Excavator makers weld their booms from all sides. Today welders turn each tacked boom with a crane and climb round it. They want a welding cell with two robots and a positioner that holds the boom by its end bores, lifts it and turns it over. A crane lowers the boom in from above. Booms are bent, and their two ends often have to sit at different heights. One worker loads, clamps and starts the cell, in a hall full of spatter, fume and grinding dust.

The maker is a small builder of special machines that sells each cell to a single customer and adapts it to that customer's booms. It is a premium product: customers pay for seam quality and uptime, but the builder can't carry tooling that only large numbers repay. Its trade is steel fabrication and machining. Its press brake takes 4 m, and its own mill takes pieces up to 2.5 m; longer frames go to a hired portal mill.

The control cabinet, fence and wire drums are supplied separately.

| Need | Target or limit |
|---|---|
| Volume | 12 cells a year |
| Workpiece | up to 3000 kg |
| Distance between end bores | 3.6 to 4.8 m |
| End bores (given) | 80 mm, with a 5 mm chamfer; bosses 380 and 580 mm wide |
| Height difference between the ends | at least 1.2 m |
| Turning | endless; half a turn in 20 s |
| Load at each torch tip, besides the torch | 6 kg |
| Welding current | two wires a torch, 500 A each |
| Wire on the seam | within 1 mm |
| Torch flange (given) | ISO 9409-1-80-6-M8 |
| Cell length, height | 13 m, 5.2 m |
| Hall crane | 3.2 t |
| Supply | 400 V, three-phase |

---

**Turning a boom whose ends are not level**

The bent boom decides the positioner. The usual choice is a headstock that climbs a fixed column. With the two ends at different heights, though, the two turning axes no longer line up and the boom can't turn at all. So I put the lift on the turning part. Each tower carries a mast that rolls as a whole, and a carriage lifts the clamp along the mast. The roll axes stay in line whatever the lifts do, and I can lift the boom until its centre of mass lies near the axis.

The price is a large swing. The lift motor under the mast's foot passes about 2.13 m from the axis. That puts the roll axis at 2275 mm, and the motor clears the track covers by only about 20 mm.

Each clamp carries 1500 kg. With the lift at its end, 750 mm off the axis, and the mast level, the boom and a carriage of about 540 kg ask 2040 × 9.81 × 0.75 = 15.0 kN m. The lift drive at the mast's foot adds 35 × 9.81 × 2.0 = 0.7 kN m. A 3 kW motor through 400:1 and an 18 to 70 tooth pair gives 14.3 × 1556 × 0.8 = 17.8 kN m; I rate it at 17.5, with a peak of 24. At the peak the teeth carry 24 / 0.28 = 86 kN, or about 620 MPa at the pinion's root, so both gears are hardened.

The lift asks 2040 × 9.81 = 20 kN. Hydraulics would need oil across a turning joint. A 63 by 10 ball screw needs only a motor, a brake and a safety nut. At its rated 30 kN the 4 kW motor gives 3.9 of its 12.7 N m, so it has ample reserve.

The boom hangs 788 mm in front of the tower, and the runner blocks stand 90 and 860 mm behind the tower's face. With estimated masses the front pair carries 63 kN and the rear pair is pulled upward. Plain rollers would lift off, so I use size 45 profile rails. If the front pair also takes the whole side moment, one block sees about 55 kN against 94.

The clamp is one Tr 40 × 7 spindle with right-hand and left-hand halves, so it centres the boom and locks itself. A hydraulic clamp would depend on its pressure. Each cone ends in a plain 79.5 mm pilot that stays in the bore if the cone comes slack. The cones turn in bronze bushes, so the boom can slope. With the mast level, one jaw takes 14.7 kN sideways: 14.7 kN × 385 mm on the 130 mm left between the bores at its root, 60 mm thick, is about 73 MPa. With the mast upright, a 60 mm guide rod takes about 12.8 kN: at most 12.8 × 0.805 / 4 = 2.6 kN m, or 120 MPa.

Vibration could still walk the spindle back until the pilots leave the bores, and the sensors that watch the boom's bosses can't hold a jaw. So a spring pin in each clamp's front boss rides on the spindle's journal, which has six holes. If the spindle creeps, the pin drops in within a sixth of a turn, when each jaw has given 7 / 6 = 1.2 mm of the pilot's 60. Even without friction in the thread, 14.7 kN on a jaw would turn the spindle with only 14.7 × 7 / 2π = 16 N m. That is 1.1 kN at the journal's surface, or 39 MPa across the 6 mm pin. The pin has no rest position: the worker holds it out while he turns the spindle, and can't leave it open.

**Reaching in from above**

Robots on the floor would stand in the boom's swing. A portal would stand in the crane's way. I hang each six-axis arm from a slewing jib on a column behind the boom, so both arms swing clear for loading. The arm reaches 400 + 750 + 750 = 1900 mm to the wrist centre, and the jib adds 1750.

The column is an octagon, 670 mm across flats, of 15 mm plate. Under about 10 kN m its top tilts 0.1 mrad, or 0.4 mm at full reach; stress hardly matters. It also has to swallow the slewing drives, which reach 267 mm from its axis. Its shells are 3967 mm long, just inside the brake's 4 m.

Play matters more. The slewing mesh has 0.6 mm at a radius of 216 mm, which is 10 mm at the wrist. Two motors therefore push against each other with 1000 N m. The two roll drives do the same through the boom, which costs some of their reserve.

Stretched out level, the arm asks A2 for (40 × 0.35 + 15 × 0.75 + 12 × 1.1 + 5 × 1.55 + 6 × 1.92) × 9.81 = 570 N m, against 970 rated. A3 sees about 150 of 460. A5 is the tight one: 6 × 9.81 × 0.42 = 25 N m, plus 4 for the torch, against 34, before any pull from the hose. A4 sees the same 29 against 63. A6 sees about 4 of 24. A1 and the jib turn about vertical axes and carry no weight in torque.

A1, A2 and A3 use hollow cycloidal reducers, and A4 and A5 strain wave units. A6 drives through a belt and a lapped bevel pair to a shaft with a 50 mm bore.

**Current, wire and water through turning joints**

Two leads, two media bundles, two wire liners and three drive cables pass A1 in a 54 mm tube and fill half its area. From the feeders a hose loops outside the arm to the hollow wrist, held up by a spring balancer.

Welding current must not return through bearings. Each tower takes 1000 A over four brushes of 40 × 50 mm, or 12.5 A/cm², on an insulated copper ring. A slip ring carries the lift's power and signals, so the roll has no end. Energy chains serve carriage and tower. Bellows and telescopic covers keep spatter off the rails between the towers.

**Made twelve times a year**

Columns, jibs, towers and masts are laser-cut plate, bent and welded. They are stress-relieved, and then only their seats are milled, 2 to 2.5 mm deep. Rail seats come in lengths under 2.5 m. Twenty-four arms a year justify sand-casting patterns for the aluminium links, each with one core, but no moulds for the caps, which are sintered nylon. Drives, bearings, rails, screws, torches and sources are bought.

The beds are levelled, grouted and anchored first. Towers go on next, then masts, since tower and mast together would weigh about 3.4 t. Columns, jibs, arms and sources follow. In use, each boom goes in between open jaws. Hatches in each tower's back let the drives out. The slewing motors come out through a hatch in the column, 180 mm wide inside; their 210 mm gearboxes come out only with the jib and its deck lifted off.

**Check**

- Volume: the processes suit 12 a year; hours and price are not costed.
- 3000 kg: met for lift, rails and jaws if the clamps share it evenly; a lopsided boom has to be worked out. The roll holds it at the lift's end only if the boom's centre of mass lies within about 0.12 m of the line between the bores, less the bias, which is yet to be set. Otherwise the lift must bring it toward the axis.
- Bore distance: met by the towers, 3.2 to 7.2 m; torch access along a 4.8 m boom is to be tested.
- Bores and bosses: met; the jaws open 389 mm each at the wide boss.
- Height difference: met, 1.5 m.
- Turning: endless, and 16 s for half a turn at 11.5°/s, plus ramps. With 3000 kg at the lift's end the motor needs 15.7 × 0.2 / 0.8 = 3.9 kW in mid-turn, against 3 rated. Unless its overload curve allows that, the lift must first bring the boom in; to be tested.
- 6 kg at the tip: met standing still; A5 with the hose's pull is to be tested.
- 500 A a wire: the sections are sized for it; heating in the closed chains is to be tested.
- Wire within 1 mm: to be tested, with the seam camera correcting.
- Torch flange: met, six M8 on 80 mm and a 50 mm centring bore.
- Length: met, 11.8 m with the chains at full travel.
- Height: met by the jibs, 4.7 m. An arm stretched straight up beside its jib would reach 5.3 m, so the controller, supplied separately, must keep every part of it below 5.1 m; that limit isn't set yet.
- Crane: met by estimate for the cell's parts; the heaviest are a tower and a mast, each at most about 1.8 t. A 3000 kg boom leaves 200 kg for tackle, which has to be weighed.
- 400 V: met; motors and sources are made for it.
- One worker: not shown. As drawn, the high clamp's spindle is 2.88 m up, and the platform he needs isn't in the model yet.
- Spatter, fume and dust: the track rails are covered between the towers but bare behind them, and need covers there or proof that the wipers last.

Weak spots remain. A clamp spindle that works loose gives up to 1.2 mm at each jaw before its pin catches, and the boom then sits on the pilots with 0.5 mm of play; the spindle needs a lock that holds at any angle. The arms' ranges overlap, and only the controller keeps them apart, so its zones must be proven before release. The lines through A1 twist over 540°, and their life is to be tested.

design.py (build123d, millimetres) builds the pieces and their assembly, and ends with product, the parts list, where each made piece names the folder of its shop programs. Part 1 of 7:

FILE: design.py
"""Twin-robot arc-welding cell for excavator booms.

Two six-axis arms hang from slewing jibs on octagonal columns. Two travelling towers hold the boom
between them; each rolls a mast, on which a carriage lifts a self-centring clamp.
"""
import math
from collections import defaultdict, namedtuple
from functools import cache

from build123d import *


# ---------------------------------------------------------------- pose and ranges
SIDES = ("left", "right")
COLUMN_AT = {"left": (-1130, 2585), "right": (765, 2585)}
ARM_POSE = {"left": (11, 42, 35, 48, -40, -16, 3), "right": (8, 22, 43, 70, -29, -51, 32)}  # jib, A1 to A6
ARM_RANGE = [(-270, 270), (-90, 180), (-135, 135), (-180, 180), (-135, 135), (-360, 360)]  # A1 to A6
JIB_RANGE = {"left": (-230, 65), "right": (-50, 245)}  # all round, up to the neighbouring column
TOWER_X = 2840  # cell's middle to each tower's front
TOWER_BACK = {"left": 1720, "right": 870}  # track's inner end to the tower's front
TRAVEL_MIN, TRAVEL_MAX = 840, 2840
LIFT_POSE = {"left": 605, "right": -560}  # clamp above the roll axis
LIFT_STROKE = 1500

# ---------------------------------------------------------------- metric screws (ISO 262, ISO 273, ISO 4762) and keys (DIN 6885)
# Screws are class 10.9, with medium thread locker; those of caps, covers and boards get a quarter of the full torque
# Where thread or seat is aluminium: M16 120 N m, M12 80 N m, M10 30 N m, M8 20 N m, M5 7 N m
PITCH = {3: 0.5, 4: 0.7, 5: 0.8, 6: 1, 8: 1.25, 10: 1.5, 12: 1.75, 16: 2, 18: 1, 20: 2.5, 24: 3}
FINE_THREADS = (18,)
CLEAR = {3: 3.4, 4: 4.5, 5: 5.5, 6: 6.6, 8: 9, 10: 11, 12: 13.5, 16: 17.5, 20: 22, 24: 28}
HEAD = {3: 5.5, 4: 7, 5: 8.5, 6: 10, 8: 13, 10: 16, 12: 18, 16: 24}
SOCKET = {3: 2.5, 4: 3, 5: 4, 6: 5, 8: 6, 10: 8, 12: 10, 16: 14}
WASHER = {5: (5.3, 10, 1), 6: (6.4, 12, 1.6), 10: (10.5, 20, 2), 16: (17, 30, 3)}  # ISO 7089, 300 HV: bore, outside, thickness
THICK_WASHER, SPRING_WASHER = (13, 30, 6), (13, 29, 3)  # DIN 7349 and DIN 6796, under each M12 that clamps copper: 70 N m gives 30 kN, 52 MPa
INSULATION_T, ISO_BUSH, ISO_FLANGE = 3, (8.8, 4), (14, 3)  # sheet under live parts; shank and flange of the bushes round their screws
KEY = {14: (5, 2), 19: (6, 2.5), 22: (6, 2.5), 35: (10, 3), 40: (12, 3), 55: (16, 4)}  # shaft: width, height above it
TIGHT, SLIP, LEAD_IN = 0.03, 0.06, 0.5  # press fit, sliding fit, chamfer of a seat
PINION_HUB, PUSH_FIT = {22: (36, 12, 6), 55: (85, 20, 10)}, 0.02  # shaft: diameter, length, set screw; play of an H7 bore
STOCK, DRAFT = 3, math.tan(math.radians(1.5))  # on castings
PRINT = 40  # length of a core print
SKIM = 2  # milled off the seats of bearings, rails and arms once a frame is welded and stress-relieved

# ---------------------------------------------------------------- bought drives
Servo = namedtuple("Servo", "flange length pilot pcd m shaft reach")
SERVO_200 = Servo(60, 105, 50, 70, 5, 14, 25)
SERVO_400 = Servo(60, 125, 50, 70, 5, 14, 25)
SERVO_1000 = Servo(130, 116, 110, 145, 8, 19, 32)
SERVO_1500 = Servo(130, 163, 110, 145, 8, 22, 45)
SERVO_2000 = Servo(130, 177, 110, 145, 8, 22, 45)
SERVO_3000 = Servo(180, 230, 114.3, 200, 12, 35, 70)
SERVO_4000 = Servo(130, 260, 110, 145, 8, 22, 45)
Cyclo = namedtuple("Cyclo", "od body out pilot seat back end pcd m skip out_pcd out_m out_n head shaft shaft_pcd bore")
CYCLO_BIG = Cyclo(254, 200, 176, 116, 25, 50, 54, 230, 10, 1, 140, 12, 8, 41, 100, 88, 66)
CYCLO_SMALL = Cyclo(184, 146, 126, 84, 20, 45, 62, 166, 8, 0, 102, 8, 12, 40, 70, 58, 44)
CYCLO_PILOT_H, CYCLO_SHAFT_OUT, CYCLO_TAP_L = 3, 6, 28
Wave = namedtuple("Wave", "od flange pcd m n body depth nose out out_z out_pcd shaft neck end shaft_pcd bore")
WAVE_32 = Wave(147, 11, 132, 5, 12, 115, 32.5, 21, 97, 25, 72, 50, 25.4, 32, 43, 36)  # its bearing takes 580 N m of tilt
WAVE_20 = Wave(92, 6, 82, 4, 8, 70, 12, 11, 60, 12, 48, 38, -12.4, -16, 30, 21)
WAVE_PILOT_H, WAVE_PILOT_D = 3, 30  # depth of a centring; the H7 centring in the smaller unit's output
Angle = namedtuple("Angle", "size depth neck pilot pcd m shaft reach motor")
ANGLE_WRIST = Angle(60, 68, 65, 50, 70, 5, 14, 35, SERVO_200)
ANGLE_LIFT = Angle(130, 134, 280, 110, 145, 10, 70, 80, SERVO_4000)
Planet = namedtuple("Planet", "ratio body flange lip length pilot pcd m n shaft reach motor")
PLANET_SMALL = Planet(125, 170, 210, 24, 230, 130, 192, 10, 8, 55, 80, SERVO_2000)
PLANET_BIG = Planet(400, 236, 280, 24, 330, 175, 258, 12, 16, 70, 77, SERVO_3000)
SPLINE_MODULE, SPLINE_TEETH, SPLINE_FROM, SPLINE_TO = 3, 22, 13, 78  # DIN 5480 70 x 3 x 22: 66 MPa on its flanks at the peak torque
RETAINER_D, RETAINER_T, RETAINER_PCD = 86, 6, 38
RING_OD, RING_RACE, RING_H, RING_FIXED_H, RING_STEP = 580, 510, 70, 62, 12
RING_OUTER_PCD, RING_INNER_PCD, ROLL_SPIGOT, RING_PLAY = 548, 478, 534, 0.2
RING_MODULE, RING_TEETH, SLEW_TEETH, SLEW_FACE = 6, 72, 18, 56
SLEW_OFFSET = RING_MODULE * (RING_TEETH - SLEW_TEETH) / 2
ROLL_MODULE, ROLL_TEETH, ROLL_RACE, ROLL_BORE, ROLL_INNER_PCD, ROLL_OUTER_PCD = 8, 70, 472, 394, 430, 510
ROLL_OFFSET = ROLL_MODULE * (ROLL_TEETH + SLEW_TEETH) / 2
DECK_SEAT, FLANGE_SEAT = (RING_OD + RING_PLAY, RING_RACE - 10), (RING_RACE + RING_PLAY, RING_MODULE * (RING_TEETH - 3))  # pilot, inner edge
FRONT_SEAT, MAST_SEAT = (ROLL_RACE + RING_PLAY, ROLL_BORE - 10), (ROLL_SPIGOT + RING_PLAY, ROLL_RACE - 10)
BEARING_PAD, PAD_LIP, PAD_LAND = 8, 10, 25  # rings welded on for the roll bearing: thickness, width outside and inside the seat
ROLL_FOOT, ROLL_H = BEARING_PAD - SKIM, RING_H + BEARING_PAD  # from the tower's front to the bearing, and to the mast
BELT_PITCH, BELT_LAND, BELT_T = 5, 0.57, 1.7  # HTD 5M
RAIL_W, RAIL_H, RAIL_PITCH, RAIL_SEAT = 45, 38, 105, 21  # size 45 profile rail
RUNNER_L, RUNNER_W, RUNNER_H, RUNNER_HOLES = 170, 120, 60, (80, 100)
BUFFER_L, BUFFER_H = 40, 50
STANDOFF_L, DOWEL_D, PIN_D, PLUG_H, POLE_D, LEAD_HOLE = 35, 14, 8, 55, 40, 25
SHELL_L, SHELL, PLUG_WINDOW = 30, (80, 28), (84, 32, 6)  # closed shell over the rear terminals of a socket, and its window
CHAIN_END_L, CHAIN_SEAT, BRACKET_L, BRACKET_W, BRACKET_T = 60, 11, 190, 120, 8
DOWEL_L, SHORT_PIN_L, LONG_PIN_L = 40, 16, 35
DIAMOND_LAND = {DOWEL_D: 3.5, PIN_D: 1.6}  # as DIN 6321: the second pin of a pair bears only across the line between the two

# ---------------------------------------------------------------- column and jib
COLUMN_AF, COLUMN_T, COLUMN_R, COLUMN_TOP = 670, 15, 25, 4015
PLATE = 25  # foot, flanges, deck and other plates that carry a bearing
FOOT_AF, ANCHOR_PCD, FLANGE_AF, FLANGE_PCD, COLUMN_OPENING = 860, 790, 790, 740, 610
FLANGE_T = PLATE - SKIM  # faced flat to 0.1 after welding, for the slewing ring's deck
NOTCH_W, NOTCH_H, SIDE_HOLE_D, SIDE_HOLE_Y, SIDE_HOLE_Z = 170, 110, 70, -30, 3835
BOX_W, BOX_H, BOX_D, BOX_Z = 180, 335, 80, 2800
COLUMN_GLANDS = [(x, -1, 8) for x in (-45, 0, 45)]
SOCKET_BOX, SOCKET_BOX_Z = (80, 100, 50), 2200
Hatch = namedtuple("Hatch", "w h lap m z")
COLUMN_HATCH, BASE_HATCH = Hatch(232, 552, 26, 6, 3620), Hatch(230, 260, 20, 5, -182)
SKIRT_D, SKIRT_T, SKIRT_H = 700, 6, 165
DECK_BLOCK, DECK_BLOCK_ANGLE = (180, 30, 90), 18
DECK_HOLE_D, DECK_HOLE_AT = 150, (-25, -25)
SLEW_DRIVES = (0, 90)  # two pinions, each held against an opposite flank of the ring with 1000 N m, so that the jib has no play
SUPPLY_PANEL, PANEL_T = COLUMN_HATCH._replace(h=632, z=540), 6
PANEL_PLUGS, PANEL_POLES, PANEL_HOSES, PANEL_WIRES = [(0, 255), (0, 190), (0, 125)], [(-45, 50), (45, 50)], [(0, -30), (0, -95)], [(-45, -205), (45, -205)]
WELD_LEAD, FLEX_LEAD, COOLED_LEAD = 22, 14, 16  # 120 mm2 for 500 A, 70 mm2 for 250 A, and water-cooled for 500 A
SOURCE_HOSE, MEDIA_D, WATER_D = 18, 16, 8  # a source's gas, feeder cores and water, with and without the return; the return alone
ADAPTER_D, ADAPTER_L, ADAPTER_NIPPLE = 28, 50, (0, -26, -35)  # lets the water out of a cooled lead
CONDUIT_D, CONDUIT_R = 8, 150  # roller liner for the welding wire, and its least bend
NECK_D, NECK_WALL = 355.6, 16
JIB_L, JIB_W, JIB_Z, JIB_T, JIB_FLOOR = 1750, 400, 4235, 12, 20
JIB_TIP, JIB_TAIL, DOUBLER_X = 1985, -330, 330
JIB_TOP = [(JIB_TIP, 210), (1760, 335), (550, 425), (JIB_TAIL, 400)]
JIB_RIBS, JIB_RIB_H = (260, 1400), 315
JIB_LANES = (200, 218, 236, 254, 268, 278)  # heights of the two welding leads, the two media bundles and the two wires
JIB_HOLE_X, JIB_HOLE_D, CABLE_HOLE_D, JIB_PORT_D = 500, 150, 200, 40
STIRRUP_X, STIRRUP_W, STIRRUP_H, STIRRUP_B, STIRRUP_T = 1450, 190, 270, 100, 8
STIRRUP_Y, OUTRIGGER_L, OUTRIGGER_H, OUTRIGGER_Z = 100, 450, 50, 100
TOOL_Z = 80

# ---------------------------------------------------------------- arm
A2_OUT, A2_DROP, UPPER_L, FORE_L = 400, 830, 750, 750
WALL = 10
GAP = 3  # between two links
BASE_FRONT, BASE_REAR, BASE_HALF, BASE_R, BASE_H = 165, 215, 165, 35, 440
BASE_LIP, BASE_FLANGE_T, BASE_FLOOR = 35, 25, 22
BASE_SEAT_T, BASE_SEAT_Y, FLOOR_SEAT = 23, BASE_HALF + 2, 13  # flange where it is milled for its washers; depth of the floor's counterbores
FLOOR_PIN_ZONE = 0.04  # true position of the pin holes in base and floor
BASE_LID, BASE_LID_Z, BASE_PORT, BASE_PAD, BASE_PAD_Z = 100, 125, 56, 70, 300
SHOULDER_TOP, SHOULDER_DISC, SHOULDER_DISC_T = BASE_H + GAP, 300, 37
SHOULDER_NEAR, SHOULDER_FAR, HUB_R = -50, 80, 142
SHOULDER_SLANT = 45
SHOULDER_CORNERS = [(-95, 545, 35), (-105, 478, 25), (190, 488, 35)]  # x, drop, radius
SHOULDER_PORT, SHOULDER_DRAINS = (0, 580), [(0, 590), (250, 755), (325, 680)]
HOOD_H, HOOD_R, HOOD_LOBE = 155, 129, (150, 58, 26)
GEAR_MODULE, WHEEL_TEETH, PINION_TEETH, WHEEL_FACE, PINION_FACE = 2, 72, 23, 16, 28
MOTOR_OFFSET = GEAR_MODULE * (WHEEL_TEETH + PINION_TEETH) / 2
GEAR_COVER_H, GEAR_COVER_D, GEAR_COVER_LIP, GEAR_ROOM_H, HEAD_ROOM_D, HEAD_ROOM_H = 52, 208, 12, 28, 104, 38
SEAL_OD, SEAL_W = 72, 8
SEAL_LEAD_IN, SEAL_TRACK = (56, 6), (60, 80)  # on the hub tube, to ISO 6194: the cone that opens the lip; the band under it, 50 HRC and plunge-ground
HUB_TUBE, ELBOW_TUBE, ROLL_TUBE = (60, 54, 100), (40, 35, 150), (30, 26, 118)  # outside, bore, length
UPPER_HUB_Y, UPPER_IN, UPPER_OUT, UPPER_TAIL = SHOULDER_FAR + GAP, 120, 247, 110
UPPER_ROOT_R, UPPER_END_R, COVER_T = 140, 110, 3
UPPER_DRAINS = [(x, s * z) for x, z in ((150, 100), (400, 90), (620, 80)) for s in (-1, 1)]  # they also hold it on the mill
MOTOR_CAP_L, CAP_WALL, CAP_FOOT, HOOD_RIM, DOME_RIM = 260, 3, 12, 5, 3
LIMITER_D, LIMITER_L, LIMITER_HEAD, KNURL = {4: 6, 5: 7.5, 6: 9}, {4: DOME_RIM, 5: HOOD_RIM, 6: CAP_FOOT}, 1, 0.08  # sleeves under the screws of the nylon caps
DOME_D, DOME_H, DOME_X = 150, 34, UPPER_L - 25
A3_MOTOR_X, A3_PLATE_Y, A3_PLATE_T, A3_LEAD_Y = -244, 208, 8, 155
A3_BELT_Y, A3_BELT_W, A3_TEETH = 231, 25, (24, 80)  # 550 N of pull at the peak torque
ELBOW_HALF, ELBOW_R, ELBOW_REAR, ELBOW_TAPER, ELBOW_NOSE, NOSE_HALF = 113, 40, 100, 100, 160, 82
ELBOW_PAD_Y, ELBOW_CAP_L, NOSE_WALL = UPPER_IN - GAP, 170, 14
A4_OFFSET, A4_TEETH, A4_HUB, A4_BORE, A4_LAND_D = 65, 36, 26, 60, 84
PULLEY_TEETH, MOTOR_PLATE_T, A6_PLATE_T = 30, 6, 4
ROOT_X, ROOT_D = ELBOW_NOSE + GAP, 152
ROOT_WEB_X, ROOT_WEB_T = 198, 12
A4_SEAT_X = ROOT_X - WAVE_32.out_z
A4_LAND_X = A4_SEAT_X - NOSE_WALL
BLADE_IN, BLADE_OUT, BLADE_R, WINDOW_HALF, WINDOW_X, FORE_COVER_T = 60, 113, 58, 46, 294, 2
FORE_ROWS = [  # x, near side, far side, half height, corner radius near, corner radius far
    (205, -74, 74, 74, 68, 68), (245, -73, 93, 74, 64, 44), (285, -70, 116, 73, 58, 14), (360, -60, 116, 70, 50, 11), (450, -40, 116, 66, 44, 8),
    (540, -17, 116, 63, 36, 6), (595, -4, 116, 61, 28, 5), (630, 27, 116, 60, 20, 4), (665, 57, 116, 59, 10, 4), (715, 59, 116, 59, 6, 4), (815, 59, 116, 59, 6, 4)]
A5_MOTOR_X, A6_MOTOR_X, LEDGE_Y, LEDGE_GAP, A6_TEETH = 335, 560, 76, 33, (25, 40)
WRIST_R, WRIST_HALF, WRIST_FLAT, WRIST_FACE_Y, WRIST_ROOM, WRIST_PORT = 54, 42, 34, 57, 92, 58
WRIST_WALL, WRIST_LID_T, WRIST_CAP_T = 7, 3, 6
HOLLOW_D, TOOL_FACE_X = 60, 54
TOOL_FLANGE_D, TOOL_PCD, HOLLOW_BORE, TOOL_SPIGOT_L = 100, 80, 50, 4  # ISO 9409-1-80-6-M8: the bore is its 50 H7 centring, and the pin hole is 8 H7
BIG_BEARING, SMALL_BEARING, BEARING_X, BEARING_LIP, SMALL_SHOULDER = (60, 78, 10), (12, 21, 5), 26, 73, 18.5  # 61812 and 61801
HEAD_BEARING, HEAD_SHOULDER = (12, 24, 6), 22  # 61901, behind the bevel pinion's head
HEAD_SEAT = round(HEAD_BEARING[1] - 0.01, 2)
BIG_SEAT, SMALL_SEAT = round(BIG_BEARING[1] - 0.02, 2), round(SMALL_BEARING[1] - 0.01, 2)  # M7, in aluminium
FLOATING_SEAT = round(BIG_BEARING[1] + 0.02, 2)  # G6: the rear bearing's outer ring slides in the cap
PRELOAD_SPRING, PRELOAD_FREE, PRELOAD_SOLID, PRELOAD_WAVES = (72.6, 77.6, 2), 4.2, 1.5, 6  # bore, outside, fitted height: 450 N, against 350 N of gear thrust and weight
PILOT_SLEEVE_D, PILOT_SLEEVE_LIP = 32, (36, 1.5)  # centres the wrist and the bevel pinion's bearing on the A5 reducer
BEVEL_MODULE, BEVEL_TEETH, BEVEL_FACE = 1.5, (19, 57), 9
BEVEL_PLAY, SHIM_T = 0.03, 0.5  # a lapped pair, shimmed to this backlash: 3 arcmin at the flange, 0.05 at the wire's tip
A3_PULLEY_Y = A3_BELT_Y - (A3_BELT_W + 3) / 2
A3_HUB = A3_PULLEY_Y - ELBOW_PAD_Y - CYCLO_SMALL.end - CYCLO_SHAFT_OUT
A5_SEAT_Y = WRIST_FACE_Y + WAVE_20.out_z
A5_PULLEY_Y = A5_SEAT_Y - WAVE_20.end
A6_PULLEY_Y = A5_PULLEY_Y + 14
TORCH_MOUNT_D, TORCH_MOUNT_L, TORCH_FLANGE_T, TORCH_D, TORCH_SPIGOT = 60, 56, 10, 32, 24
TORCH_PATH = [(0, TORCH_MOUNT_L), (0, 95), (75, 200), (66, 275)]  # off the A6 axis, along it
TORCH_TIP = (55, 366)
POST_D, POST_L, POSTS = 32, 158, [(195, 530), (130, 680), (262, 580)]
CARRIER_T, TRAY_AT, TRAY_LEAN = 12, (265, 490), 12
TRAY_W, TRAY_H, TRAY_L, TRAY_T, FEEDERS = 208, 70, 560, 4, (185, 450)
FEEDER_BASE, FEEDER_MOTOR_D, FEEDER_MOTOR_L = (124, 164), 72, 170
FEEDER_TURN, WIRE_H, WIRE_GUIDE = 15, 68, 104  # the feeders stand askew, so that each wire runs straight past the other feeder
HOSE_D, HOSE_LOOP, HOSE_BY_ELBOW, HOSE_BY_FOREARM = 36, [(660, -510, -1210), (1120, -540, -1220), (1350, -360, -1230), (800, -220, -1140)], (60, -180, -140), (500, -120, 20)
BALANCER_AT, BALANCER_TURN = (400, 470), 50  # x and drop on the feeders' carrier; its cord keeps the hose's slack above the work
BALANCER_D, BALANCER_W, BALANCER_NOSE, CORD_D = 100, 50, 70, 2
BOARD_W, BOARD_L, BOARD_T, BOARD_PITCH = 56, 100, 1.6, (44, 88)
BOARD_ROWS, BOARD_PLUG_X, BOARD_SUPPLY = (32, 14, -4), 22, (22, -22)
ON_BOARD = STANDOFF_L + BOARD_T
BREAKOUT = (-BOARD_PLUG_X, 0, ON_BOARD + 38)  # where a harness fans out to the board's plugs
BASE_BOARD_X, ELBOW_BOARD_Y = -62, 70

# ---------------------------------------------------------------- track and tower
BED_T, SEAT_T, LANE_FLOOR = 20, 22, 19.5  # plate; bar welded on for a rail, and what is left of it in the milled lane
BED_L, BED_HALF, TRACK_Y, RUNNERS_X = 4100, 550, 330, (-90, -860)
TRACK_SEAT_W, RACK_SEAT_W, TRACK_FACE = 80, 60, BED_T + LANE_FLOOR
ANCHOR_Y, ANCHOR_FIRST, ANCHOR_PITCH, JACK_OFFSET, JACK_M, JACK_L = 450, -250, 600, 70, 20, 30
SLIDE_Z = TRACK_FACE + RUNNER_H - SKIM
SLIDE_TOP, SLIDE_FRONT, SLIDE_REAR, SLIDE_HALF = SLIDE_Z + PLATE, 70, -1020, 480
TRACK_RAIL = (RUNNERS_X[1] - TRAVEL_MAX - RUNNER_L / 2, RUNNERS_X[0] - TRAVEL_MIN + RUNNER_L / 2)
TRACK_SEAT_L = (TRACK_RAIL[1] - TRACK_RAIL[0]) / 2  # two bars under each rail, which the mill's table limits
RACK_MODULE, RACK_PINION_TEETH, RACK_FACE, RACK_TEETH, RACK_BAR, RACK_H, RACK_START = 4, 25, 36, 172, 40, 35, -3400
TRAVEL_MOTOR_X, TOWER_BOX_Z, BUTTON_LEAD_AT = -480, 900, (-170, 350)
Chain = namedtuple("Chain", "w h r")
TRACK_CHAIN, TRACK_CHAIN_X, TRACK_CABLE, TRACK_LANE = Chain(150, 50, 250), -3050, 30, 45  # bends its cable at 8.3 diameters, 19 from each lead
TROUGH_W, TROUGH_H, TROUGH_T = 170, 44, 6
TRAIL_Y = BED_HALF + (TROUGH_W + TROUGH_T) / 2  # chain and sockets lie behind the bed, where neither slide nor covers pass
TRACK_PANEL_X, TRACK_PANEL_H, TRACK_POLE_Y = -2750, 160, 58
TRAIL_X, TRAIL_BRACKET_L, TRAIL_HOLE_X, TRAIL_HOLE_D = -600, 140, -380, 130  # the chain's moving end, and the way into the tower
TRAIL_Z = TROUGH_T + TRACK_CHAIN.h / 2 + 2 * TRACK_CHAIN.r
GLAND_L = 22  # below: place along the box, side, cable
TOWER_GLANDS = ((-38, 1, WELD_LEAD), (0, 1, TRACK_CABLE), (38, 1, WELD_LEAD), (-68, 1, 12), (68, 1, 12),
                (-70, -1, FLEX_LEAD), (-42, -1, FLEX_LEAD), (42, -1, FLEX_LEAD), (70, -1, FLEX_LEAD), (14, -1, 14), (-14, -1, 16))
CLAMP_GLANDS, BUTTON_GLANDS = ((-15, 1, 6), (15, 1, 6), (-15, -1, 12), (15, -1, 6)), ((0, -1, 12),)
SHIELD_T, SHIELD_STEP, SHIELD_HALF, SHIELD_L, SHIELD_FIRST = 4, 11, 540, 740, (30, 700)
STRIP_W, STRIP_T, STRIP_L, BED_END_T = 12, 5, 960, 20
GUIDE_W, GUIDE_T, GUIDE_L, GUIDE_Y, SLIDER_W, SLIDER_H = 30, 5, 2030, 200, 50, 13
WIPER_T, WALL_FOOT = SHIELD_STEP - SHIELD_T - STRIP_T, BED_T + GUIDE_T + SLIDER_H
TOWER_HALF, TOWER_DEPTH, TOWER_TOP, TOWER_ROOF, TOWER_KNEE, TOWER_SEAM = 430, 950, 2570, 440, 1740, 1475
TOWER_SIDE_T, TOWER_SKIN_T, TOWER_DECK_T, FLARE_W, FLARE_H = 20, 10, 12, 60, 170
HATCH_W, HATCH_L, DOOR_Z = 680, 760, 760
TOWER_EYE = (-130, 330)
TYPE_PLATE, TYPE_PLATE_X, TYPE_PLATE_Z = (200, 110), -220, {"left": (2040, 1925, 1810), "right": (2040,)}
SIDE_COVER, SIDE_COVER_AT, SIDE_COVER_HOLE = (190, 350), (-440, 1935), (-40, 70, 22)
BUTTON_BOX, BUTTON_BOX_AT, BUTTON_LUG = (290, 185, 90), (-480, 1310), (0, 108)
GUARD = [(-430, 2450), (-430, 1850), (-290, 1680), (-200, 1680), (-200, 1800), (-290, 1870), (-385, 2030), (-385, 2450)]
WING_W = 45
ROLL_Z = 2275
BRUSH, BRUSH_R, BRUSH_COUNT, HOLDER_WALL = (40, 50, 64), 105, 4, 6  # 80 cm2 for a tower's 1000 A: 12.5 A/cm2, or 17 with one brush lost
CONTACT_OD, CONTACT_BORE, CONTACT_T, CONTACT_PCD, CONTACT_TRACK, CREEPAGE = 350, 150, 10, 316, (276, 140), 10
CONTACT_Z = ROLL_H - INSULATION_T - CONTACT_T
RETURN_POST_AF, RETURN_POST_L, RETURN_POST_ANGLES = 30, 50, (180, 135)  # through the mast's back, with air all round
GEAR_GUARD_PATH, GEAR_GUARD_W = [(-293, 0), (-293, 121), (-121, 293), (121, 293), (445, 60), (445, 0)], 64

# ---------------------------------------------------------------- mast, carriage and clamp (x from the face of the tower's bearing pad, z from the roll axis)
MAST_HALF, MAST_LOW, MAST_HIGH, MAST_END_T = 340, -1930, 1965, 20
MAST_BACK, WEB_H, WEB_T, WEB_Y, SEAT_W = RING_H + PLATE, 100, 20, 250, 140
MAST_FACE = MAST_BACK + WEB_H + LANE_FLOOR
SEAT_END_L = 730  # welded on beyond each end of a rail's seat, which the mill's table limits
RIB_PITCH, RIB_T, RIB_FIRST, RIB_COUNT = 355, 10, -1600, 10
MAST_LEAD_X, MAST_LEAD_Z, MAST_LEAD_D, MAST_HOLES_Z = 135, -835, 32, (735, -1435)
MAST_ENTRY_X, MAST_ENTRY_Z, MAST_ENTRY_D, MAST_SIGNAL_Z = 160, 400, 50, 465  # where the leads leave for the chain
CHEEK_HALF, CHEEK_SLOPE, CHEEK_T = 400, 220, 12
DUCT_W, DUCT_D, DUCT_T, DUCT_X, DUCT_Y, DUCT_Z = 116, 80, 5, 62, -420, (330, 1960)
LIFT_CHAIN, CHAIN_FIXED_Z, CHAIN_MOVING_Z, CHAIN_TOP = Chain(100, 36, 110), 600, 520, 1200  # bends its leads at 7.9 diameters; its ends; its bight at mid stroke
LIFT_LANES, SIGNAL_LANE = (-36, -18, 0, 18), 38
LIFT_Y, RUNNERS_Z = 270, (-165, 365)
LIFT_RAIL = (RUNNERS_Z[0] - (LIFT_STROKE + RUNNER_L) / 2, RUNNERS_Z[1] + (LIFT_STROKE + RUNNER_L) / 2)
SCREW_X, SCREW_D, SCREW_LEAD, THRUST_Z, NUT_D, NUT_Z, NUT_FORK_T = 185, 63, 10, 1130, 95, 200, 25
THRUST_PAD, NUT_SEAT, GEARHEAD_LANE = (220, 120, 20), (NUT_D + 45, NUT_D - 5), ANGLE_LIFT.size + 10  # all three are cut after welding, true to the rails' lanes
CARRIAGE_X, CARRIAGE_HALF, CARRIAGE_Z = MAST_FACE + RUNNER_H - SKIM, 360, (-255, 470)
CARRIAGE_SKIRT_T = 6
BELLOWS_X, BELLOWS_FRAME = (MAST_FACE + 5, 322), 3
BELLOWS_FOLDS, FOLD_FLANK, FOLD_OPEN, FOLD_SHUT, FOLD_T = 40, 42, 62, 3, 3  # each bellows runs from 126 to 2486; the stroke asks 745 to 2425
VISOR_W, VISOR_T, VISOR_PATH = 300, 12, [(0, 460), (190, 460), (275, 315), (275, 185)]
BEAM_X, BEAM_T, BEAM_H, BEAM_HALF = CARRIAGE_X + PLATE, 40, 340, 805
ROD_X, ROD_D, ROD_Z, END_PLATE = 395, 60, 115, (-135, 70, 175)
JAW_T, JAW_REACH, BUSH_OD, BUSH_L, BUSH_LIP = 60, 385, 72, 110, 8
BUSH_BORE = ROD_D + 0.2  # pressing in closes it by 0.08, which leaves 0.12 of play
CONE_D, CONE_COLLAR, EYE_BORE = 130, 12, 90
PILOT_D, PILOT_L = 79.5, 60  # a plain pin in the boom's 80 bore, which carries it even if the cones come slack
SPINDLE_D, SPINDLE_PITCH, JOURNAL_D, CLAMP_NUT_D, CLAMP_NUT_OUT = 40, 7, 30, 56, 26  # Tr 40 x 7
BOSS_D, BOSS_T, BOSS_H, BOSS_SPIGOT, JAW_SENSOR_AT = 130, 16, 44, 50, (-40, 75)
CATCH_M, CATCH_PITCH, CATCH_L, CATCH_PIN, CATCH_SEAT, CATCH_Z = 12, 1.5, 17, 6, 34, 30  # spring pin that keeps the spindle from turning back; its seat from the axis, its height on the boss
CLAMP_BOX_Y, CLAMP_BOX_Z = (-560, 430), 115
SPINDLE_HALF, JOURNAL_PLAY, END_FLOAT = BEAM_HALF - 3, 0.2, 0.2  # the shoulders stand clear; a lock nut outside each boss sets the float
SPINDLE_NUT_D, SPINDLE_NUT_L, SPINDLE_NUT_PITCH = 49, 20, 1.5  # KMT 6
SPINDLE_NUT_AT = BEAM_HALF + PLATE + BOSS_H + END_FLOAT / 2
JOURNAL_END = BEAM_HALF + PLATE + BOSS_H + SPINDLE_NUT_L + 3
JAW_GAP = BUSH_LIP + CONE_COLLAR + (CONE_D - EYE_BORE) / 2  # from a shut jaw to the boom's boss
SENSOR_L, SENSOR_GAP, CLAMP_SENSOR_AT = 64, 1.5, (JAW_REACH - 66, 46)
JAW_SENSOR_M, JAW_SENSOR_PITCH = 12, 1  # IEC 60947-5-2: M12 x 1
CLAMP_SENSOR_M, CLAMP_SENSOR_GAP = 18, 4  # assured to 6.5: the boom's chamfer and the jaw's play may add 2.5
OPEN_REACH, SHUT_REACH = PLATE + CLAMP_NUT_OUT - SENSOR_GAP, JAW_GAP - CLAMP_SENSOR_GAP  # from a sensor's nut to its face
GROMMETS = {LEAD_HOLE: TOWER_SKIN_T, MAST_LEAD_D: WEB_T, JIB_PORT_D: JIB_T, MAST_ENTRY_D: WEB_T, SIDE_HOLE_D: COLUMN_T, TRAIL_HOLE_D: TOWER_SIDE_T}  # hole: wall
EYE_HALF = {"left": 290, "right": 190}
EYE_X = TOWER_X - BEARING_PAD - ROD_X - JAW_REACH
BOOM_HALF, BOOM_BOSS, BOOM_LUG = 170, (-476, 1615), (267, 1285)
EARTH_CLAMP, EARTH_AT = (100, 66, 60), {"left": (-1790, 2640), "right": (1730, 1690)}  # on the boom's far web
LUG_T, LUG_L, LUG_BARRELS = 5, 60, [(-9, 9), (9, 9)]
CLEAT, CLEAT_X, CLEAT_Y, CLEAT_Z = (98, 24, 26), 389, DUCT_Y - sum(LIFT_LANES) / len(LIFT_LANES), -90  # one behind the beam, one under the left steady

# ---------------------------------------------------------------- welding sources
STAND_AT, STAND_W, STAND_D, STAND_H, STAND_POST, SHELF_Z, SHELF_T = (-85, 2660), 720, 620, 1300, 40, (110, 920), 4
SOURCE_W, SOURCE_D, SOURCE_H, COOLER_H, SOURCE_X = 290, 600, 680, 230, 160
BEARER_T, BEARER_Z, BEARER_BOLTS_Z, APRON = 3, (-84, 15), (-72, 3), (170, 90)
SOURCE_SOCKET, SOURCE_SOCKET_X, SOURCE_SOCKET_Z = (56, 18), 90, COOLER_H + 190
STAND_PANEL_Y, STAND_PANEL_Z, STAND_PANEL_H = 560, 735, 150  # it stands off behind the sources, whose leads come to its rear terminals
STAND_PLUG_X, STAND_POLE_X = (35, 105), (175, 240)  # for the lower and the upper source

# ---------------------------------------------------------------- planes and patterns
ALONG_X = Plane.YZ  # sketch (y, z), depth x
ALONG_Y = Plane((0, 0, 0), (1, 0, 0), (0, 1, 0))  # sketch (x, drop), depth y
CENTRE = ((0, 0),)
CUT = Mode.SUBTRACT


def polar(r, angle):
    return r * math.cos(math.radians(angle)), r * math.sin(math.radians(angle))


def ring(pcd, n):
    """n points on a bolt circle, straddling the x axis."""
    return [polar(pcd / 2, (k + 0.5) * 360 / n) for k in range(n)]


def grid(xs, ys):
    return [(x, y) for x in xs for y in ys]


def both(half):
    return -half, half


def corners(w, h):
    return grid(both(w / 2), both(h / 2))


def moved(points, x=0, y=0, angle=0):
    c, s = polar(1, angle)
    return [(x + c * p[0] - s * p[1], y + s * p[0] + c * p[1], *p[2:]) for p in points]


def rounds(x0, x1, y0, y1, r):
    """The corner circles of a rounded rectangle."""
    return [(x0 + r, y0 + r, r), (x1 - r, y0 + r, r), (x1 - r, y1 - r, r), (x0 + r, y1 - r, r)]


def rail_holes(start, end):
    n = int((end - start - RAIL_W) // RAIL_PITCH)
    return [(start + end) / 2 + (k - n / 2) * RAIL_PITCH for k in range(n + 1)]


def case_holes(c):
    return ring(c.pcd, 12)[c.skip:12 - c.skip]


def at_a2(points):
    """From the A2 drive's own frame to the shoulder's side view."""
    return moved(points, A2_OUT, A2_DROP, 180 + SHOULDER_SLANT)


ANCHORS, FLANGE_BOLTS = moved(ring(ANCHOR_PCD, 8), angle=22.5), moved(ring(FLANGE_PCD, 8), angle=22.5)
RING_OUTER_BOLTS, RING_INNER_BOLTS = ring(RING_OUTER_PCD, 12), ring(RING_INNER_PCD, 16)
ROLL_INNER_BOLTS, ROLL_OUTER_BOLTS = ring(ROLL_INNER_PCD, 12), ring(ROLL_OUTER_PCD, 16)
BASE_BOLTS, BASE_DOWELS = grid((-175, -75, 25, 125), both(183)), [(183, 0), (-233, 0)]
FLOOR_BOLTS, FLOOR_PINS, BASE_LID_BOLTS = grid((-165, -75, 60, 120), both(151)), [(-120, 151), (20, -151)], corners(64, 64)
FLOOR_PIN_LINE = math.degrees(math.atan2(FLOOR_PINS[1][1] - FLOOR_PINS[0][1], FLOOR_PINS[1][0] - FLOOR_PINS[0][0]))
BOARD_BOLTS = corners(*BOARD_PITCH)
HOOD_BOLTS = [*(polar(135.5, a) for a in (90, 150, 210, 270)), *grid((182.5,), both(50))]
UPPER_RIM_BOLTS = [(x, s * (UPPER_ROOT_R - 5.5 - (x + UPPER_TAIL - 20) * (UPPER_ROOT_R - UPPER_END_R) / (UPPER_L + UPPER_TAIL - 20))) for x in (-70, 200, 470, 740) for s in (-1, 1)] + [(UPPER_L + UPPER_END_R - 5.5, 0)]
MOTOR_CAP_BOLTS, ELBOW_CAP_BOLTS = grid((112, 224), both(112)), corners(176, 176)
DOME_BOLTS, A3_PLATE_BOLTS = ring(DOME_D + 12, 3), grid((-85, -55), both(68))
A4_PLATE_BOLTS, WRIST_PLATE_BOLTS = grid(both(24), both(57)), corners(48, 78)
FORE_COVER_BOLTS = [*grid((310, 450, 590, 730), both(52)), (FORE_L + 52, 0)]
WRIST_CAP_BOLTS, WRIST_LID_BOLTS = ring(100, 6), corners(54, 54)
TOOL_BOLTS, TOOL_PIN = moved(ring(TOOL_PCD, 6), angle=90), [(0, TOOL_PCD / 2)]
TRAY_BOLTS, FEEDER_BOLTS, FEED_ROLLS = grid((40,), (60, 285, 315)), corners(100, 140), corners(58, 76)
TOOL_HOLES = grid(both(25), (0,))
SHIELD_BOLTS = (-300, 0, 300)
BED_ANCHORS = grid(range(ANCHOR_FIRST, -BED_L, -ANCHOR_PITCH), both(ANCHOR_Y))
BED_JACKS = moved(BED_ANCHORS, JACK_OFFSET)
RACK_L = RACK_TEETH * math.pi * RACK_MODULE
RACK_BOLTS = grid([80 + 250 * k for k in range(9)], (22,))
RACK_Y = RACK_MODULE * RACK_PINION_TEETH / 2
BUFFER_BOLTS, PLUG_BOLTS = grid((BUFFER_L / 2,), both(25)), grid(both(55), (0,))
POLE_BOLTS, CHAIN_BOLTS = grid((0,), both(28)), grid((-CHAIN_END_L / 2,), both(20))
HATCH_BOLTS = grid(both(HATCH_W / 2 - 15), (15 - HATCH_L / 2, 0, HATCH_L / 2 - 15))
TYPE_PLATE_BOLTS, GUARD_BOLTS = corners(TYPE_PLATE[0] - 16, TYPE_PLATE[1] - 16), [(-402, 2420), (-395, 1900), (-240, 1730)]
SIDE_COVER_BOLTS, CLEAT_BOLTS = corners(SIDE_COVER[0] - 16, SIDE_COVER[1] - 16), grid(both(CLEAT[0] / 2 - 8), (0,))
SLIP_RING_BOLTS, SLIP_DOG, BRUSH_BOLTS = ring(104, 4), 50, grid((0,), both(44))
BRUSH_ANGLES, CONTACT_BOLTS = [(k + 0.5) * 360 / BRUSH_COUNT - 180 for k in range(BRUSH_COUNT)], ring(CONTACT_PCD, 8)
RETURN_POSTS = [polar(CONTACT_PCD / 2, a) for a in RETURN_POST_ANGLES]
THRUST_BOLTS, THRUST_DOWELS, NUT_BOLTS = grid(both(75), (25, 75)), grid(both(75), (50,)), ring(115, 8)
RUNNER_BOLTS = [p for y, z in grid(both(LIFT_Y), RUNNERS_Z) for p in moved(corners(*RUNNER_HOLES[::-1]), y, z)]
BEAM_KEY_HOLES = [p for p in RUNNER_BOLTS if abs(p[1]) < BEAM_H / 2]
SLIDE_BOLTS = [p for x, y in grid(RUNNERS_X, both(TRACK_Y)) for p in moved(corners(*RUNNER_HOLES), x, y)]
RODS, ROD_BOLTS = grid((0,), both(ROD_Z)), grid(both(18), (0,))
BEAM_BOLTS, BOSS_BOLTS, CLAMP_NUT_BOLTS = (-140, -50, 50, 140), ring(100, 2), ring(73, 4)
END_PLATE_BOLTS, END_PLATE_SEAT = grid((BEAM_X + BEAM_T / 2 - ROD_X,), BEAM_BOLTS) + [p for x, y in RODS for p in moved(ROD_BOLTS, x, y)], 12
SOURCE_BOLTS, STAND_ANCHORS = corners(220, 480), grid((0,), both(STAND_D / 2 + 20))
SLIDE_CLAMPS, CARRIAGE_CLAMPS, FLANGE_CLAMPS = grid((-850, -480, -110), both(220)), corners(340, 280), ring(NECK_D - 3 * NECK_WALL, 6)  # hold the plates on the mill
FORK_CLAMPS, FOOT_CLAMPS = grid((5,), both(85)) + grid((65,), both(115)), grid((100, 290), both(170))  # hold them on the mill
BASE_CLAMPS, BASE_LUG_D = grid((45 - BASE_REAR, BASE_FRONT - 45), both(BASE_HALF - 45)), 40  # lugs inside the arm's base that hold it on the mill


def box_bolts(w, h):
    return corners(w - 24, h - 24)


# ---------------------------------------------------------------- sketches and features
def outline(*points):
    """A face through the corners (x, y) or (x, y, radius)."""
    with BuildSketch() as face:
        Polygon(*[p[:2] for p in points], align=None)
        for x, y, r in (p for p in points if len(p) > 2):
            fillet(face.vertices().sort_by_distance((x, y, 0))[0], r)
    return face.sketch


def rect(x0, x1, y0, y1, r=0):
    return band(rounds(x0, x1, y0, y1, r)) if r else outline((x0, y0), (x1, y0), (x1, y1), (x0, y1))


def centred(w, h, r=0):
    return rect(*both(w / 2), *both(h / 2), r)


def band(circles, grow=0):
    """The face inside a band stretched anticlockwise round the circles (x, y, r)."""
    pairs = zip(circles, circles[1:] + circles[:1])
    normals = [math.degrees(math.atan2(b[1] - a[1], b[0] - a[0]) - math.acos((a[2] - b[2]) / math.dist(a[:2], b[:2]))) for a, b in pairs]
    arcs = []
    for k, (x, y, r) in enumerate(circles):
        turn = (normals[k] - normals[k - 1]) % 360
        arcs.append(moved([polar(r + grow, normals[k - 1] + turn * f) for f in (0, 0.5, 1)], x, y))
    with BuildSketch() as face:
        with BuildLine():
            for k, arc in enumerate(arcs):
                Line(arcs[k - 1][2], arc[0])
                ThreePointArc(*arc)
        make_face()
    return face.sketch


def folded(path, t, r):
    """The section of sheet t thick, bent to the inside radius r along a middle line."""
    ways = [(Vector(b) - Vector(a)).normalized() for a, b in zip(path, path[1:])]
    sides = {1: [], -1: []}
    for p, a, b in zip(path, ways[:1] + ways, ways + ways[-1:]):
        mitre, turn = Vector(-a.Y - b.Y, a.X + b.X) * (t / 2 / (1 + a.dot(b))), a.cross(b).Z
        for s, side in sides.items():
            side.append((p[0] + s * mitre.X, p[1] + s * mitre.Y) + ((r if s * turn > 0 else r + t,) if abs(turn) > 1e-9 else ()))
    return outline(*sides[-1], *sides[1][::-1])


def flank(module, teeth, r, backlash):
    """Half the angle that a 20 degree involute tooth covers at the radius r."""
    pitch_r, pressure = module * teeth / 2, math.radians(20)
    at_r = math.acos(min(1, pitch_r * math.cos(pressure) / r))
    return math.degrees((math.pi * module / 2 - backlash) / (2 * pitch_r) + math.tan(pressure) - pressure - math.tan(at_r) + at_r)


def backlash(module):
    return 0.05 * module


def hob_trace(module, teeth, share):
    """Radius and half tooth angle on the fillet that a hob's rounded tip leaves, from the root (0) to the involute (1)."""
    pitch_r, lean, tip_r = module * teeth / 2, math.tan(math.radians(20)), 0.2 * module
    depth, corner = 1.25 * module - tip_r, (math.pi * module / 2 - backlash(module)) / 2 + 1.25 * module * lean + tip_r * math.tan(math.radians(35))
    rolled = share * depth / lean
    out = 1 + tip_r / math.hypot(rolled, depth)
    x, y = rolled * out, pitch_r - depth * out
    return math.hypot(x, y), math.degrees((corner + rolled) / pitch_r - math.atan2(x, y))


def gear(module, teeth, internal=False):
    """A spur gear with a tooth on +x, or the opening of an internal gear."""
    pitch_r, play = module * teeth / 2, -backlash(module) if internal else backlash(module)
    root, tip = (pitch_r - 0.8 * module, pitch_r + 1.25 * module) if internal else (pitch_r - 1.25 * module, pitch_r + module)
    step, edges = 360 / teeth, []
    blend = [hob_trace(module, teeth, f) for f in (0, 0.08, 0.2, 0.4, 0.7, 1)]
    start = root if internal else blend[-1][0]
    involute = [(r, flank(module, teeth, r, play)) for r in (start + (tip - start) * f for f in (0, 0.1, 0.3, 0.6, 1))]
    curves = [involute] if internal else [involute, blend[:-1] + involute[:1]]
    foot = curves[-1][0][1]
    for a in (k * step for k in range(teeth)):
        sides = [[polar(r, a + s * half) for r, half in curve] for curve in curves for s in (-1, 1)]
        edges += [Edge.make_spline(side) for side in sides]
        edges += [Edge.make_three_point_arc(sides[0][-1], polar(tip, a), sides[1][-1]), Edge.make_three_point_arc(polar(root, a + foot), polar(root, a + step / 2), polar(root, a + step - foot))]
    return Face(Wire(edges))


def section(y0, y1, half, r0, r1):
    """A cast link's cross section, with draft both ways from the parting at z = 0."""
    lean = half * DRAFT
    return outline((y0, 0), (y0 + lean, -half, r0), (y1 - lean, -half, r1), (y1, 0), (y1 - lean, half, r1), (y0 + lean, half, r0))


def even(rows, count):
    """Rows at even steps, on curves that pass through the given ones without overshoot."""
    rates = [[(v - u) / (b[0] - a[0]) for u, v in zip(a, b)] for a, b in zip(rows, rows[1:])]
    slopes = [rates[0], *([2 * p * q / (p + q) if p * q > 0 else 0 for p, q in zip(a, b)] for a, b in zip(rates, rates[1:])), rates[-1]]
    out = []
    for i in range(count):
        x = rows[0][0] + (rows[-1][0] - rows[0][0]) * i / (count - 1)
        k = max(k for k, row in enumerate(rows[:-1]) if row[0] <= x)
        h = rows[k + 1][0] - rows[k][0]
        t = (x - rows[k][0]) / h
        out.append([(1 + 2 * t) * (1 - t) ** 2 * a + t * (1 - t) ** 2 * h * p + t * t * (3 - 2 * t) * b + t * t * (t - 1) * h * q for a, b, p, q in zip(rows[k], rows[k + 1], slopes[k], slopes[k + 1])])
    return out


def slab(face, a, b, on=Plane.XY, mode=Mode.ADD):
    extrude(on.offset(a) * face, amount=b - a, dir=on.z_dir, mode=mode)


def rod(d, a, b, points=CENTRE, on=Plane.XY, mode=Mode.ADD):
    with Locations(*[Location(on) * Pos(x, y, (a + b) / 2) for x, y in points]):
        Cylinder(d / 2, abs(b - a), mode=mode)


def holes(d, a, b, points=CENTRE, on=Plane.XY):
    rod(d, a, b, points, on, CUT)


def counterbores(m, top, seat_at, end, points, on=Plane.XY):
    holes(CLEAR[m], top, end, points, on)
    holes(HEAD[m] + 1, top, seat_at, points, on)


def turned(profile, on=Plane.XY, mode=Mode.ADD):
    """Revolves the corners (diameter, z) about the plane's normal."""
    revolve(on * (Plane.XZ * outline(*[(d / 2, z) for d, z in profile])), Axis(on.origin, on.z_dir), mode=mode)


def seat(d, mouth, floor, at=(0, 0), on=Plane.XY):
    """A bored seat with its lead-in."""
    lead = math.copysign(LEAD_IN, floor - mouth)
    turned([(0, mouth), (d + 2 * LEAD_IN, mouth), (d, mouth + lead), (d, floor), (0, floor)], Plane(Location(on) * Pos(*at)), CUT)


def ring_seat(size, low):
    """The piloted groove that a slewing bearing's ring stands in."""
    pilot, inner = size
    turned([(inner, low), (pilot, low), (pilot, low + SKIM), (inner, low + SKIM)], mode=CUT)


def runner_lanes(half):
    """The edges of two milled lanes; one edge is the datum that a pair of runner blocks lies against."""
    return [(-half - RUNNER_W / 2 - 2, RUNNER_W / 2 - half), (half - RUNNER_W / 2 - 2, half + RUNNER_W / 2 + 2)]


def sleeve(od, bore, length, edge=LEAD_IN):
    """The profile of a ring with its outer edges broken."""
    return [(bore, 0), (od - 2 * edge, 0), (od, edge), (od, length - edge), (od - 2 * edge, length), (bore, length)]


def drafted(circles, levels, on=Plane.XY, edge=0):
    """A solid through the band at the levels (depth, growth), its end edges rounded."""
    with BuildPart() as solid:
        loft([on.offset(z) * band(circles, grow) for z, grow in levels], ruled=True)
        if edge:
            ends = solid.faces().sort_by(Axis((0, 0, 0), on.z_dir))
            fillet(ends[0].edges() + (ends[-1].edges() if len(levels) > 2 else []), edge)
    return solid.part


def lofted(rows, ruled=False, turn=0):
    with BuildPart() as solid:
        loft([ALONG_X.offset(x) * (Rot(0, 0, turn) * section(*rest)) for x, *rest in rows], ruled=ruled)
    return solid.part

def hatch_bolts(h):
    return grid(both((h.w - h.lap) / 2), (0, *both(h.h / 2 - h.lap)))


def hatch_window(h):
    return rect(*both(h.w / 2 - h.lap), *[h.z + z for z in both(h.h / 2 - h.lap)], 20)


def hatch_cover(h):
    with BuildPart() as cover:
        slab(centred(h.w, h.h, 16), 0, COVER_T)
        holes(CLEAR[h.m], 0, COVER_T, hatch_bolts(h))
    return cover.part


def plug_opening(a, b, at, angle=0, on=Plane.XY):
    slab(Pos(*at) * Rot(0, 0, angle) * centred(*PLUG_WINDOW), a, b, on, CUT)
    holes(6, a, b, moved(PLUG_BOLTS, *at, angle), on)


def pole_opening(a, b, at, on=Plane.XY):
    holes(LEAD_HOLE, a, b, [at], on)
    holes(6, a, b, moved(POLE_BOLTS, *at), on)


def keyed_shaft(d, a, b, key_from):
    turned([(0, a), (d, a), (d, b - LEAD_IN), (d - 2 * LEAD_IN, b), (0, b)])
    slab(rect(0, d / 2 + KEY[d][1], *both(KEY[d][0] / 2 - 0.02)), key_from, b - KEY[d][1])


def keyway_top(d):
    return d / 2 + KEY[d][1] + 0.3


def keyed_bore(d, a, b, play=-TIGHT):
    holes(d + play, a, b)
    slab(rect(0, keyway_top(d), *both(KEY[d][0] / 2)), a, b, mode=CUT)


def spline(play=0):
    """The section of the roll gearbox's shaft, or with play of its hub; the flanks are drawn straight"""
    m, r = SPLINE_MODULE, SPLINE_MODULE * SPLINE_TEETH / 2
    side = [(r + h * m + 6 * play, math.pi * m / 4 - h * m * math.tan(math.radians(30)) + play) for h in (-0.45, 0.55)]
    return outline(*[p for k in range(SPLINE_TEETH) for p in moved([*[(x, -y) for x, y in side], *side[::-1]], angle=360 * k / SPLINE_TEETH)])


def slots(m, play, a, b, points):
    for x, y in points:
        slab(band([(x - play, y, CLEAR[m] / 2), (x + play, y, CLEAR[m] / 2)]), a, b, mode=CUT)


def regular(across_flats, n):
    return outline(*ring(across_flats / math.cos(math.pi / n), n))


def sloping(a, b, on=Plane.XY):
    """A plane on the line from a to b of a section drawn on a plane: its origin midway, y along the line, z to the line's right."""
    way = (Vector(b) - Vector(a)).normalized()
    return Plane(Location(on) * Location(Plane((Vector(a) + Vector(b)) / 2, (0, 0, -1), (way.Y, -way.X, 0))))


# ---------------------------------------------------------------- column
COLUMN_MID = (COLUMN_AF - COLUMN_T) / 2
COLUMN_PATH = [polar(COLUMN_MID, -135), *(polar(COLUMN_MID / math.cos(math.pi / 8), -112.5 + 45 * k) for k in range(4)), polar(COLUMN_MID, 45)]
COLUMN_FOLD = (COLUMN_PATH, COLUMN_T, COLUMN_R)
COLUMN_WALL = (COLUMN_MID - COLUMN_T, COLUMN_AF)
COLUMN_BOX_BOLTS = moved(box_bolts(BOX_W, BOX_H), y=BOX_Z) + moved(box_bolts(*SOCKET_BOX[:2]), y=SOCKET_BOX_Z)


def column_half():
    slab(folded(*COLUMN_FOLD), PLATE, COLUMN_TOP - FLANGE_T)
    slab(rect(*both(NOTCH_W / 2), -PLATE, PLATE + NOTCH_H, 15), *COLUMN_WALL, Plane.XZ, CUT)
    holes(SIDE_HOLE_D, *COLUMN_WALL, [(SIDE_HOLE_Y, SIDE_HOLE_Z)], ALONG_X)


def make_column_front():
    with BuildPart() as half:
        column_half()
        holes(5, *COLUMN_WALL, COLUMN_BOX_BOLTS, Plane.XZ)
        holes(LEAD_HOLE, *COLUMN_WALL, grid((0,), (BOX_Z, SOCKET_BOX_Z)), Plane.XZ)
    return half.part


def make_column_rear():
    with BuildPart() as half:
        column_half()
        for h in (COLUMN_HATCH, SUPPLY_PANEL):  # for the jib's motors, and for the supply
            slab(hatch_window(h), *COLUMN_WALL, Plane.XZ, CUT)
            holes(h.m, *COLUMN_WALL, moved(hatch_bolts(h), y=h.z), Plane.XZ)
    return half.part


def make_column_hatch():
    return hatch_cover(COLUMN_HATCH)


def make_supply_panel():
    with BuildPart() as panel:
        slab(centred(SUPPLY_PANEL.w, SUPPLY_PANEL.h, 16), 0, PANEL_T)
        holes(CLEAR[SUPPLY_PANEL.m], 0, PANEL_T, hatch_bolts(SUPPLY_PANEL))
        for at in PANEL_PLUGS + PANEL_HOSES:
            plug_opening(0, PANEL_T, at)
        for pole, wire in zip(PANEL_POLES, PANEL_WIRES):
            pole_opening(0, PANEL_T, pole)
            holes(LEAD_HOLE, 0, PANEL_T, [wire])
            holes(6, 0, PANEL_T, moved(PLUG_BOLTS, *wire, 90))
    return panel.part


def make_column_foot():
    with BuildPart() as foot:
        slab(regular(FOOT_AF, 8), 0, PLATE)
        holes(CLEAR[24], 0, PLATE, ANCHORS)
    return foot.part


def make_column_flange():
    with BuildPart() as flange:
        slab(regular(FLANGE_AF, 8), 0, FLANGE_T)
        holes(COLUMN_OPENING, 0, FLANGE_T)
        holes(CLEAR[16], 0, FLANGE_T, FLANGE_BOLTS)
    return flange.part


def gearbox_seat(p, x, on=Plane.XY):
    holes(p.pilot + 1, 0, PLATE, [(x, 0)], on)  # play to set the mesh
    holes(p.m, 0, PLATE, moved(ring(p.pcd, p.n), x), on)


def make_slew_deck():
    with BuildPart() as deck:
        slab(regular(FLANGE_AF, 8), 0, PLATE)
        holes(16, 0, PLATE, FLANGE_BOLTS)
        holes(DECK_HOLE_D, 0, PLATE, [DECK_HOLE_AT])
        ring_seat(DECK_SEAT, PLATE - SKIM)
        holes(CLEAR[16], 0, PLATE, RING_OUTER_BOLTS)
        for angle in SLEW_DRIVES:
            gearbox_seat(PLANET_SMALL, SLEW_OFFSET, Plane.XY.rotated((0, 0, angle)))
    return deck.part


def make_slew_skirt():
    with BuildPart() as skirt:
        rod(SKIRT_D, 0, SKIRT_H)
        holes(SKIRT_D - 2 * SKIRT_T, 0, SKIRT_H)
    return skirt.part


def make_deck_block():
    with BuildPart() as block:
        slab(centred(*DECK_BLOCK[:2]), 0, DECK_BLOCK[2])
    return block.part


def pinion(module, teeth, face, shaft):
    hub_d, hub_l, m = PINION_HUB[shaft]
    with BuildPart() as wheel:
        slab(gear(module, teeth), 0, face)
        rod(hub_d, -hub_l, 0)
        keyed_bore(shaft, -hub_l, face, PUSH_FIT)
        holes(m, 0, hub_d, [(0, hub_l / 2)], ALONG_Y)
    return wheel.part


def make_slew_pinion():
    return pinion(RING_MODULE, SLEW_TEETH, SLEW_FACE, PLANET_SMALL.shaft)


# ---------------------------------------------------------------- jib
JIB_PATH = [(JIB_TIP - 10, JIB_FLOOR), (JIB_TIP - 10, JIB_TOP[0][1] - 5), *moved(JIB_TOP[1:3], y=-10), (JIB_TAIL + 10, JIB_TOP[3][1] - 10), (JIB_TAIL + 10, JIB_FLOOR)]
JIB_FOLD = (JIB_PATH, JIB_T, 3 * JIB_T)
JIB_INSIDE = JIB_W / 2 - JIB_T
JIB_BEVEL, JIB_ROOF = sloping(*JIB_PATH[1:3]), sloping(*JIB_PATH[2:4])
JIB_PORTS, VALVES_AT = [(-120, -500), (-120, -50)], (0, -500)
JIB_EYES, JIB_EYE_M = [JIB_BEVEL, Plane(Location(sloping(*JIB_PATH[3:5])) * Pos(0, 320))], 20  # one thread, tapped through roof and pad after welding
STIRRUP_FOLD = ([(-STIRRUP_W / 2, STIRRUP_H), (-STIRRUP_W / 2, 0), (STIRRUP_W / 2, 0), (STIRRUP_W / 2, STIRRUP_H)], STIRRUP_T, 12)


def make_jib_flange():
    with BuildPart() as flange:
        rod(RING_RACE + 20, 0, PLATE)
        ring_seat(FLANGE_SEAT, 0)
        holes(NECK_D - 4 * NECK_WALL, 0, PLATE)
        holes(12, 0, PLATE, RING_INNER_BOLTS)
        holes(CLEAR[6], 0, PLATE, FLANGE_CLAMPS)
    return flange.part


def make_jib_neck():
    with BuildPart() as neck:
        rod(NECK_D, 0, JIB_Z - JIB_FLOOR - COLUMN_TOP - 2 * PLATE - RING_H)
        Hole(NECK_D / 2 - NECK_WALL)
    return neck.part


def make_jib_floor():
    with BuildPart() as floor:
        slab(rect(JIB_TAIL - 6, JIB_TIP + 6, *both(JIB_W / 2 + 6), 6), 0, JIB_FLOOR)
        holes(CABLE_HOLE_D, 0, JIB_FLOOR, [(0, 0), (JIB_L, 0)])
        holes(JIB_HOLE_D, 0, JIB_FLOOR, [(JIB_HOLE_X, 0)])
        holes(CLEAR[16], 0, JIB_FLOOR, moved(BASE_BOLTS, JIB_L))  # room for the taps and the screws' tips
    return floor.part


def make_jib_doubler():
    with BuildPart() as doubler:
        slab(rect(JIB_TAIL, DOUBLER_X, *both(JIB_W / 2), 20), 0, JIB_FLOOR)
        holes(CABLE_HOLE_D, 0, JIB_FLOOR)
    return doubler.part


def make_jib_side():
    with BuildPart() as side:
        slab(outline((JIB_TAIL, JIB_FLOOR), (JIB_TIP, JIB_FLOOR), *[(*p, 30) for p in JIB_TOP]), 0, JIB_T)
    return side.part


def make_jib_roof():
    with BuildPart() as roof:
        slab(folded(*JIB_FOLD), *both(JIB_INSIDE))
        for plane in JIB_EYES:
            holes(JIB_EYE_M, *both(JIB_T), on=plane)
        holes(6, *both(JIB_T), moved(PLUG_BOLTS, *VALVES_AT, 90), JIB_ROOF)
        holes(JIB_PORT_D, *both(JIB_T), JIB_PORTS, JIB_ROOF)
    return roof.part


def make_jib_rib():
    with BuildPart() as rib:
        slab(rect(*both(JIB_INSIDE), 0, JIB_RIB_H), 0, JIB_T)
        slab(rect(*both(JIB_INSIDE - 50), 50, JIB_RIB_H - 50, 60), 0, JIB_T, mode=CUT)
    return rib.part


def eye_pad(m):
    with BuildPart() as pad:
        rod(80, 0, PLATE)
        holes(m, 0, PLATE)
    return pad.part


def make_jib_eye_pad():
    return eye_pad(JIB_EYE_M)


def make_jib_pad():
    with BuildPart() as pad:
        slab(rect(-BASE_REAR - 90, BASE_FRONT + 50, *both(JIB_W / 2), 20), 0, JIB_FLOOR)
        holes(CABLE_HOLE_D, 0, JIB_FLOOR)
        holes(16, 0, JIB_FLOOR, BASE_BOLTS)
        holes(DOWEL_D + SLIP, 0, JIB_FLOOR, BASE_DOWELS)
    return pad.part


def make_outrigger():
    with BuildPart() as tube:
        slab(centred(STIRRUP_B, OUTRIGGER_H, 8), 0, OUTRIGGER_L)
        slab(centred(STIRRUP_B - 8, OUTRIGGER_H - 8, 4), 0, OUTRIGGER_L, mode=CUT)
    return tube.part


def make_stirrup():
    with BuildPart() as stirrup:
        slab(folded(*STIRRUP_FOLD), *both(STIRRUP_B / 2 - 10))
        holes(CLEAR[6], 0, STIRRUP_W, moved(TOOL_HOLES, TOOL_Z, angle=90), ALONG_X)
    return stirrup.part


# ---------------------------------------------------------------- arm base
BASE_LOW = BASE_FLOOR - BASE_H
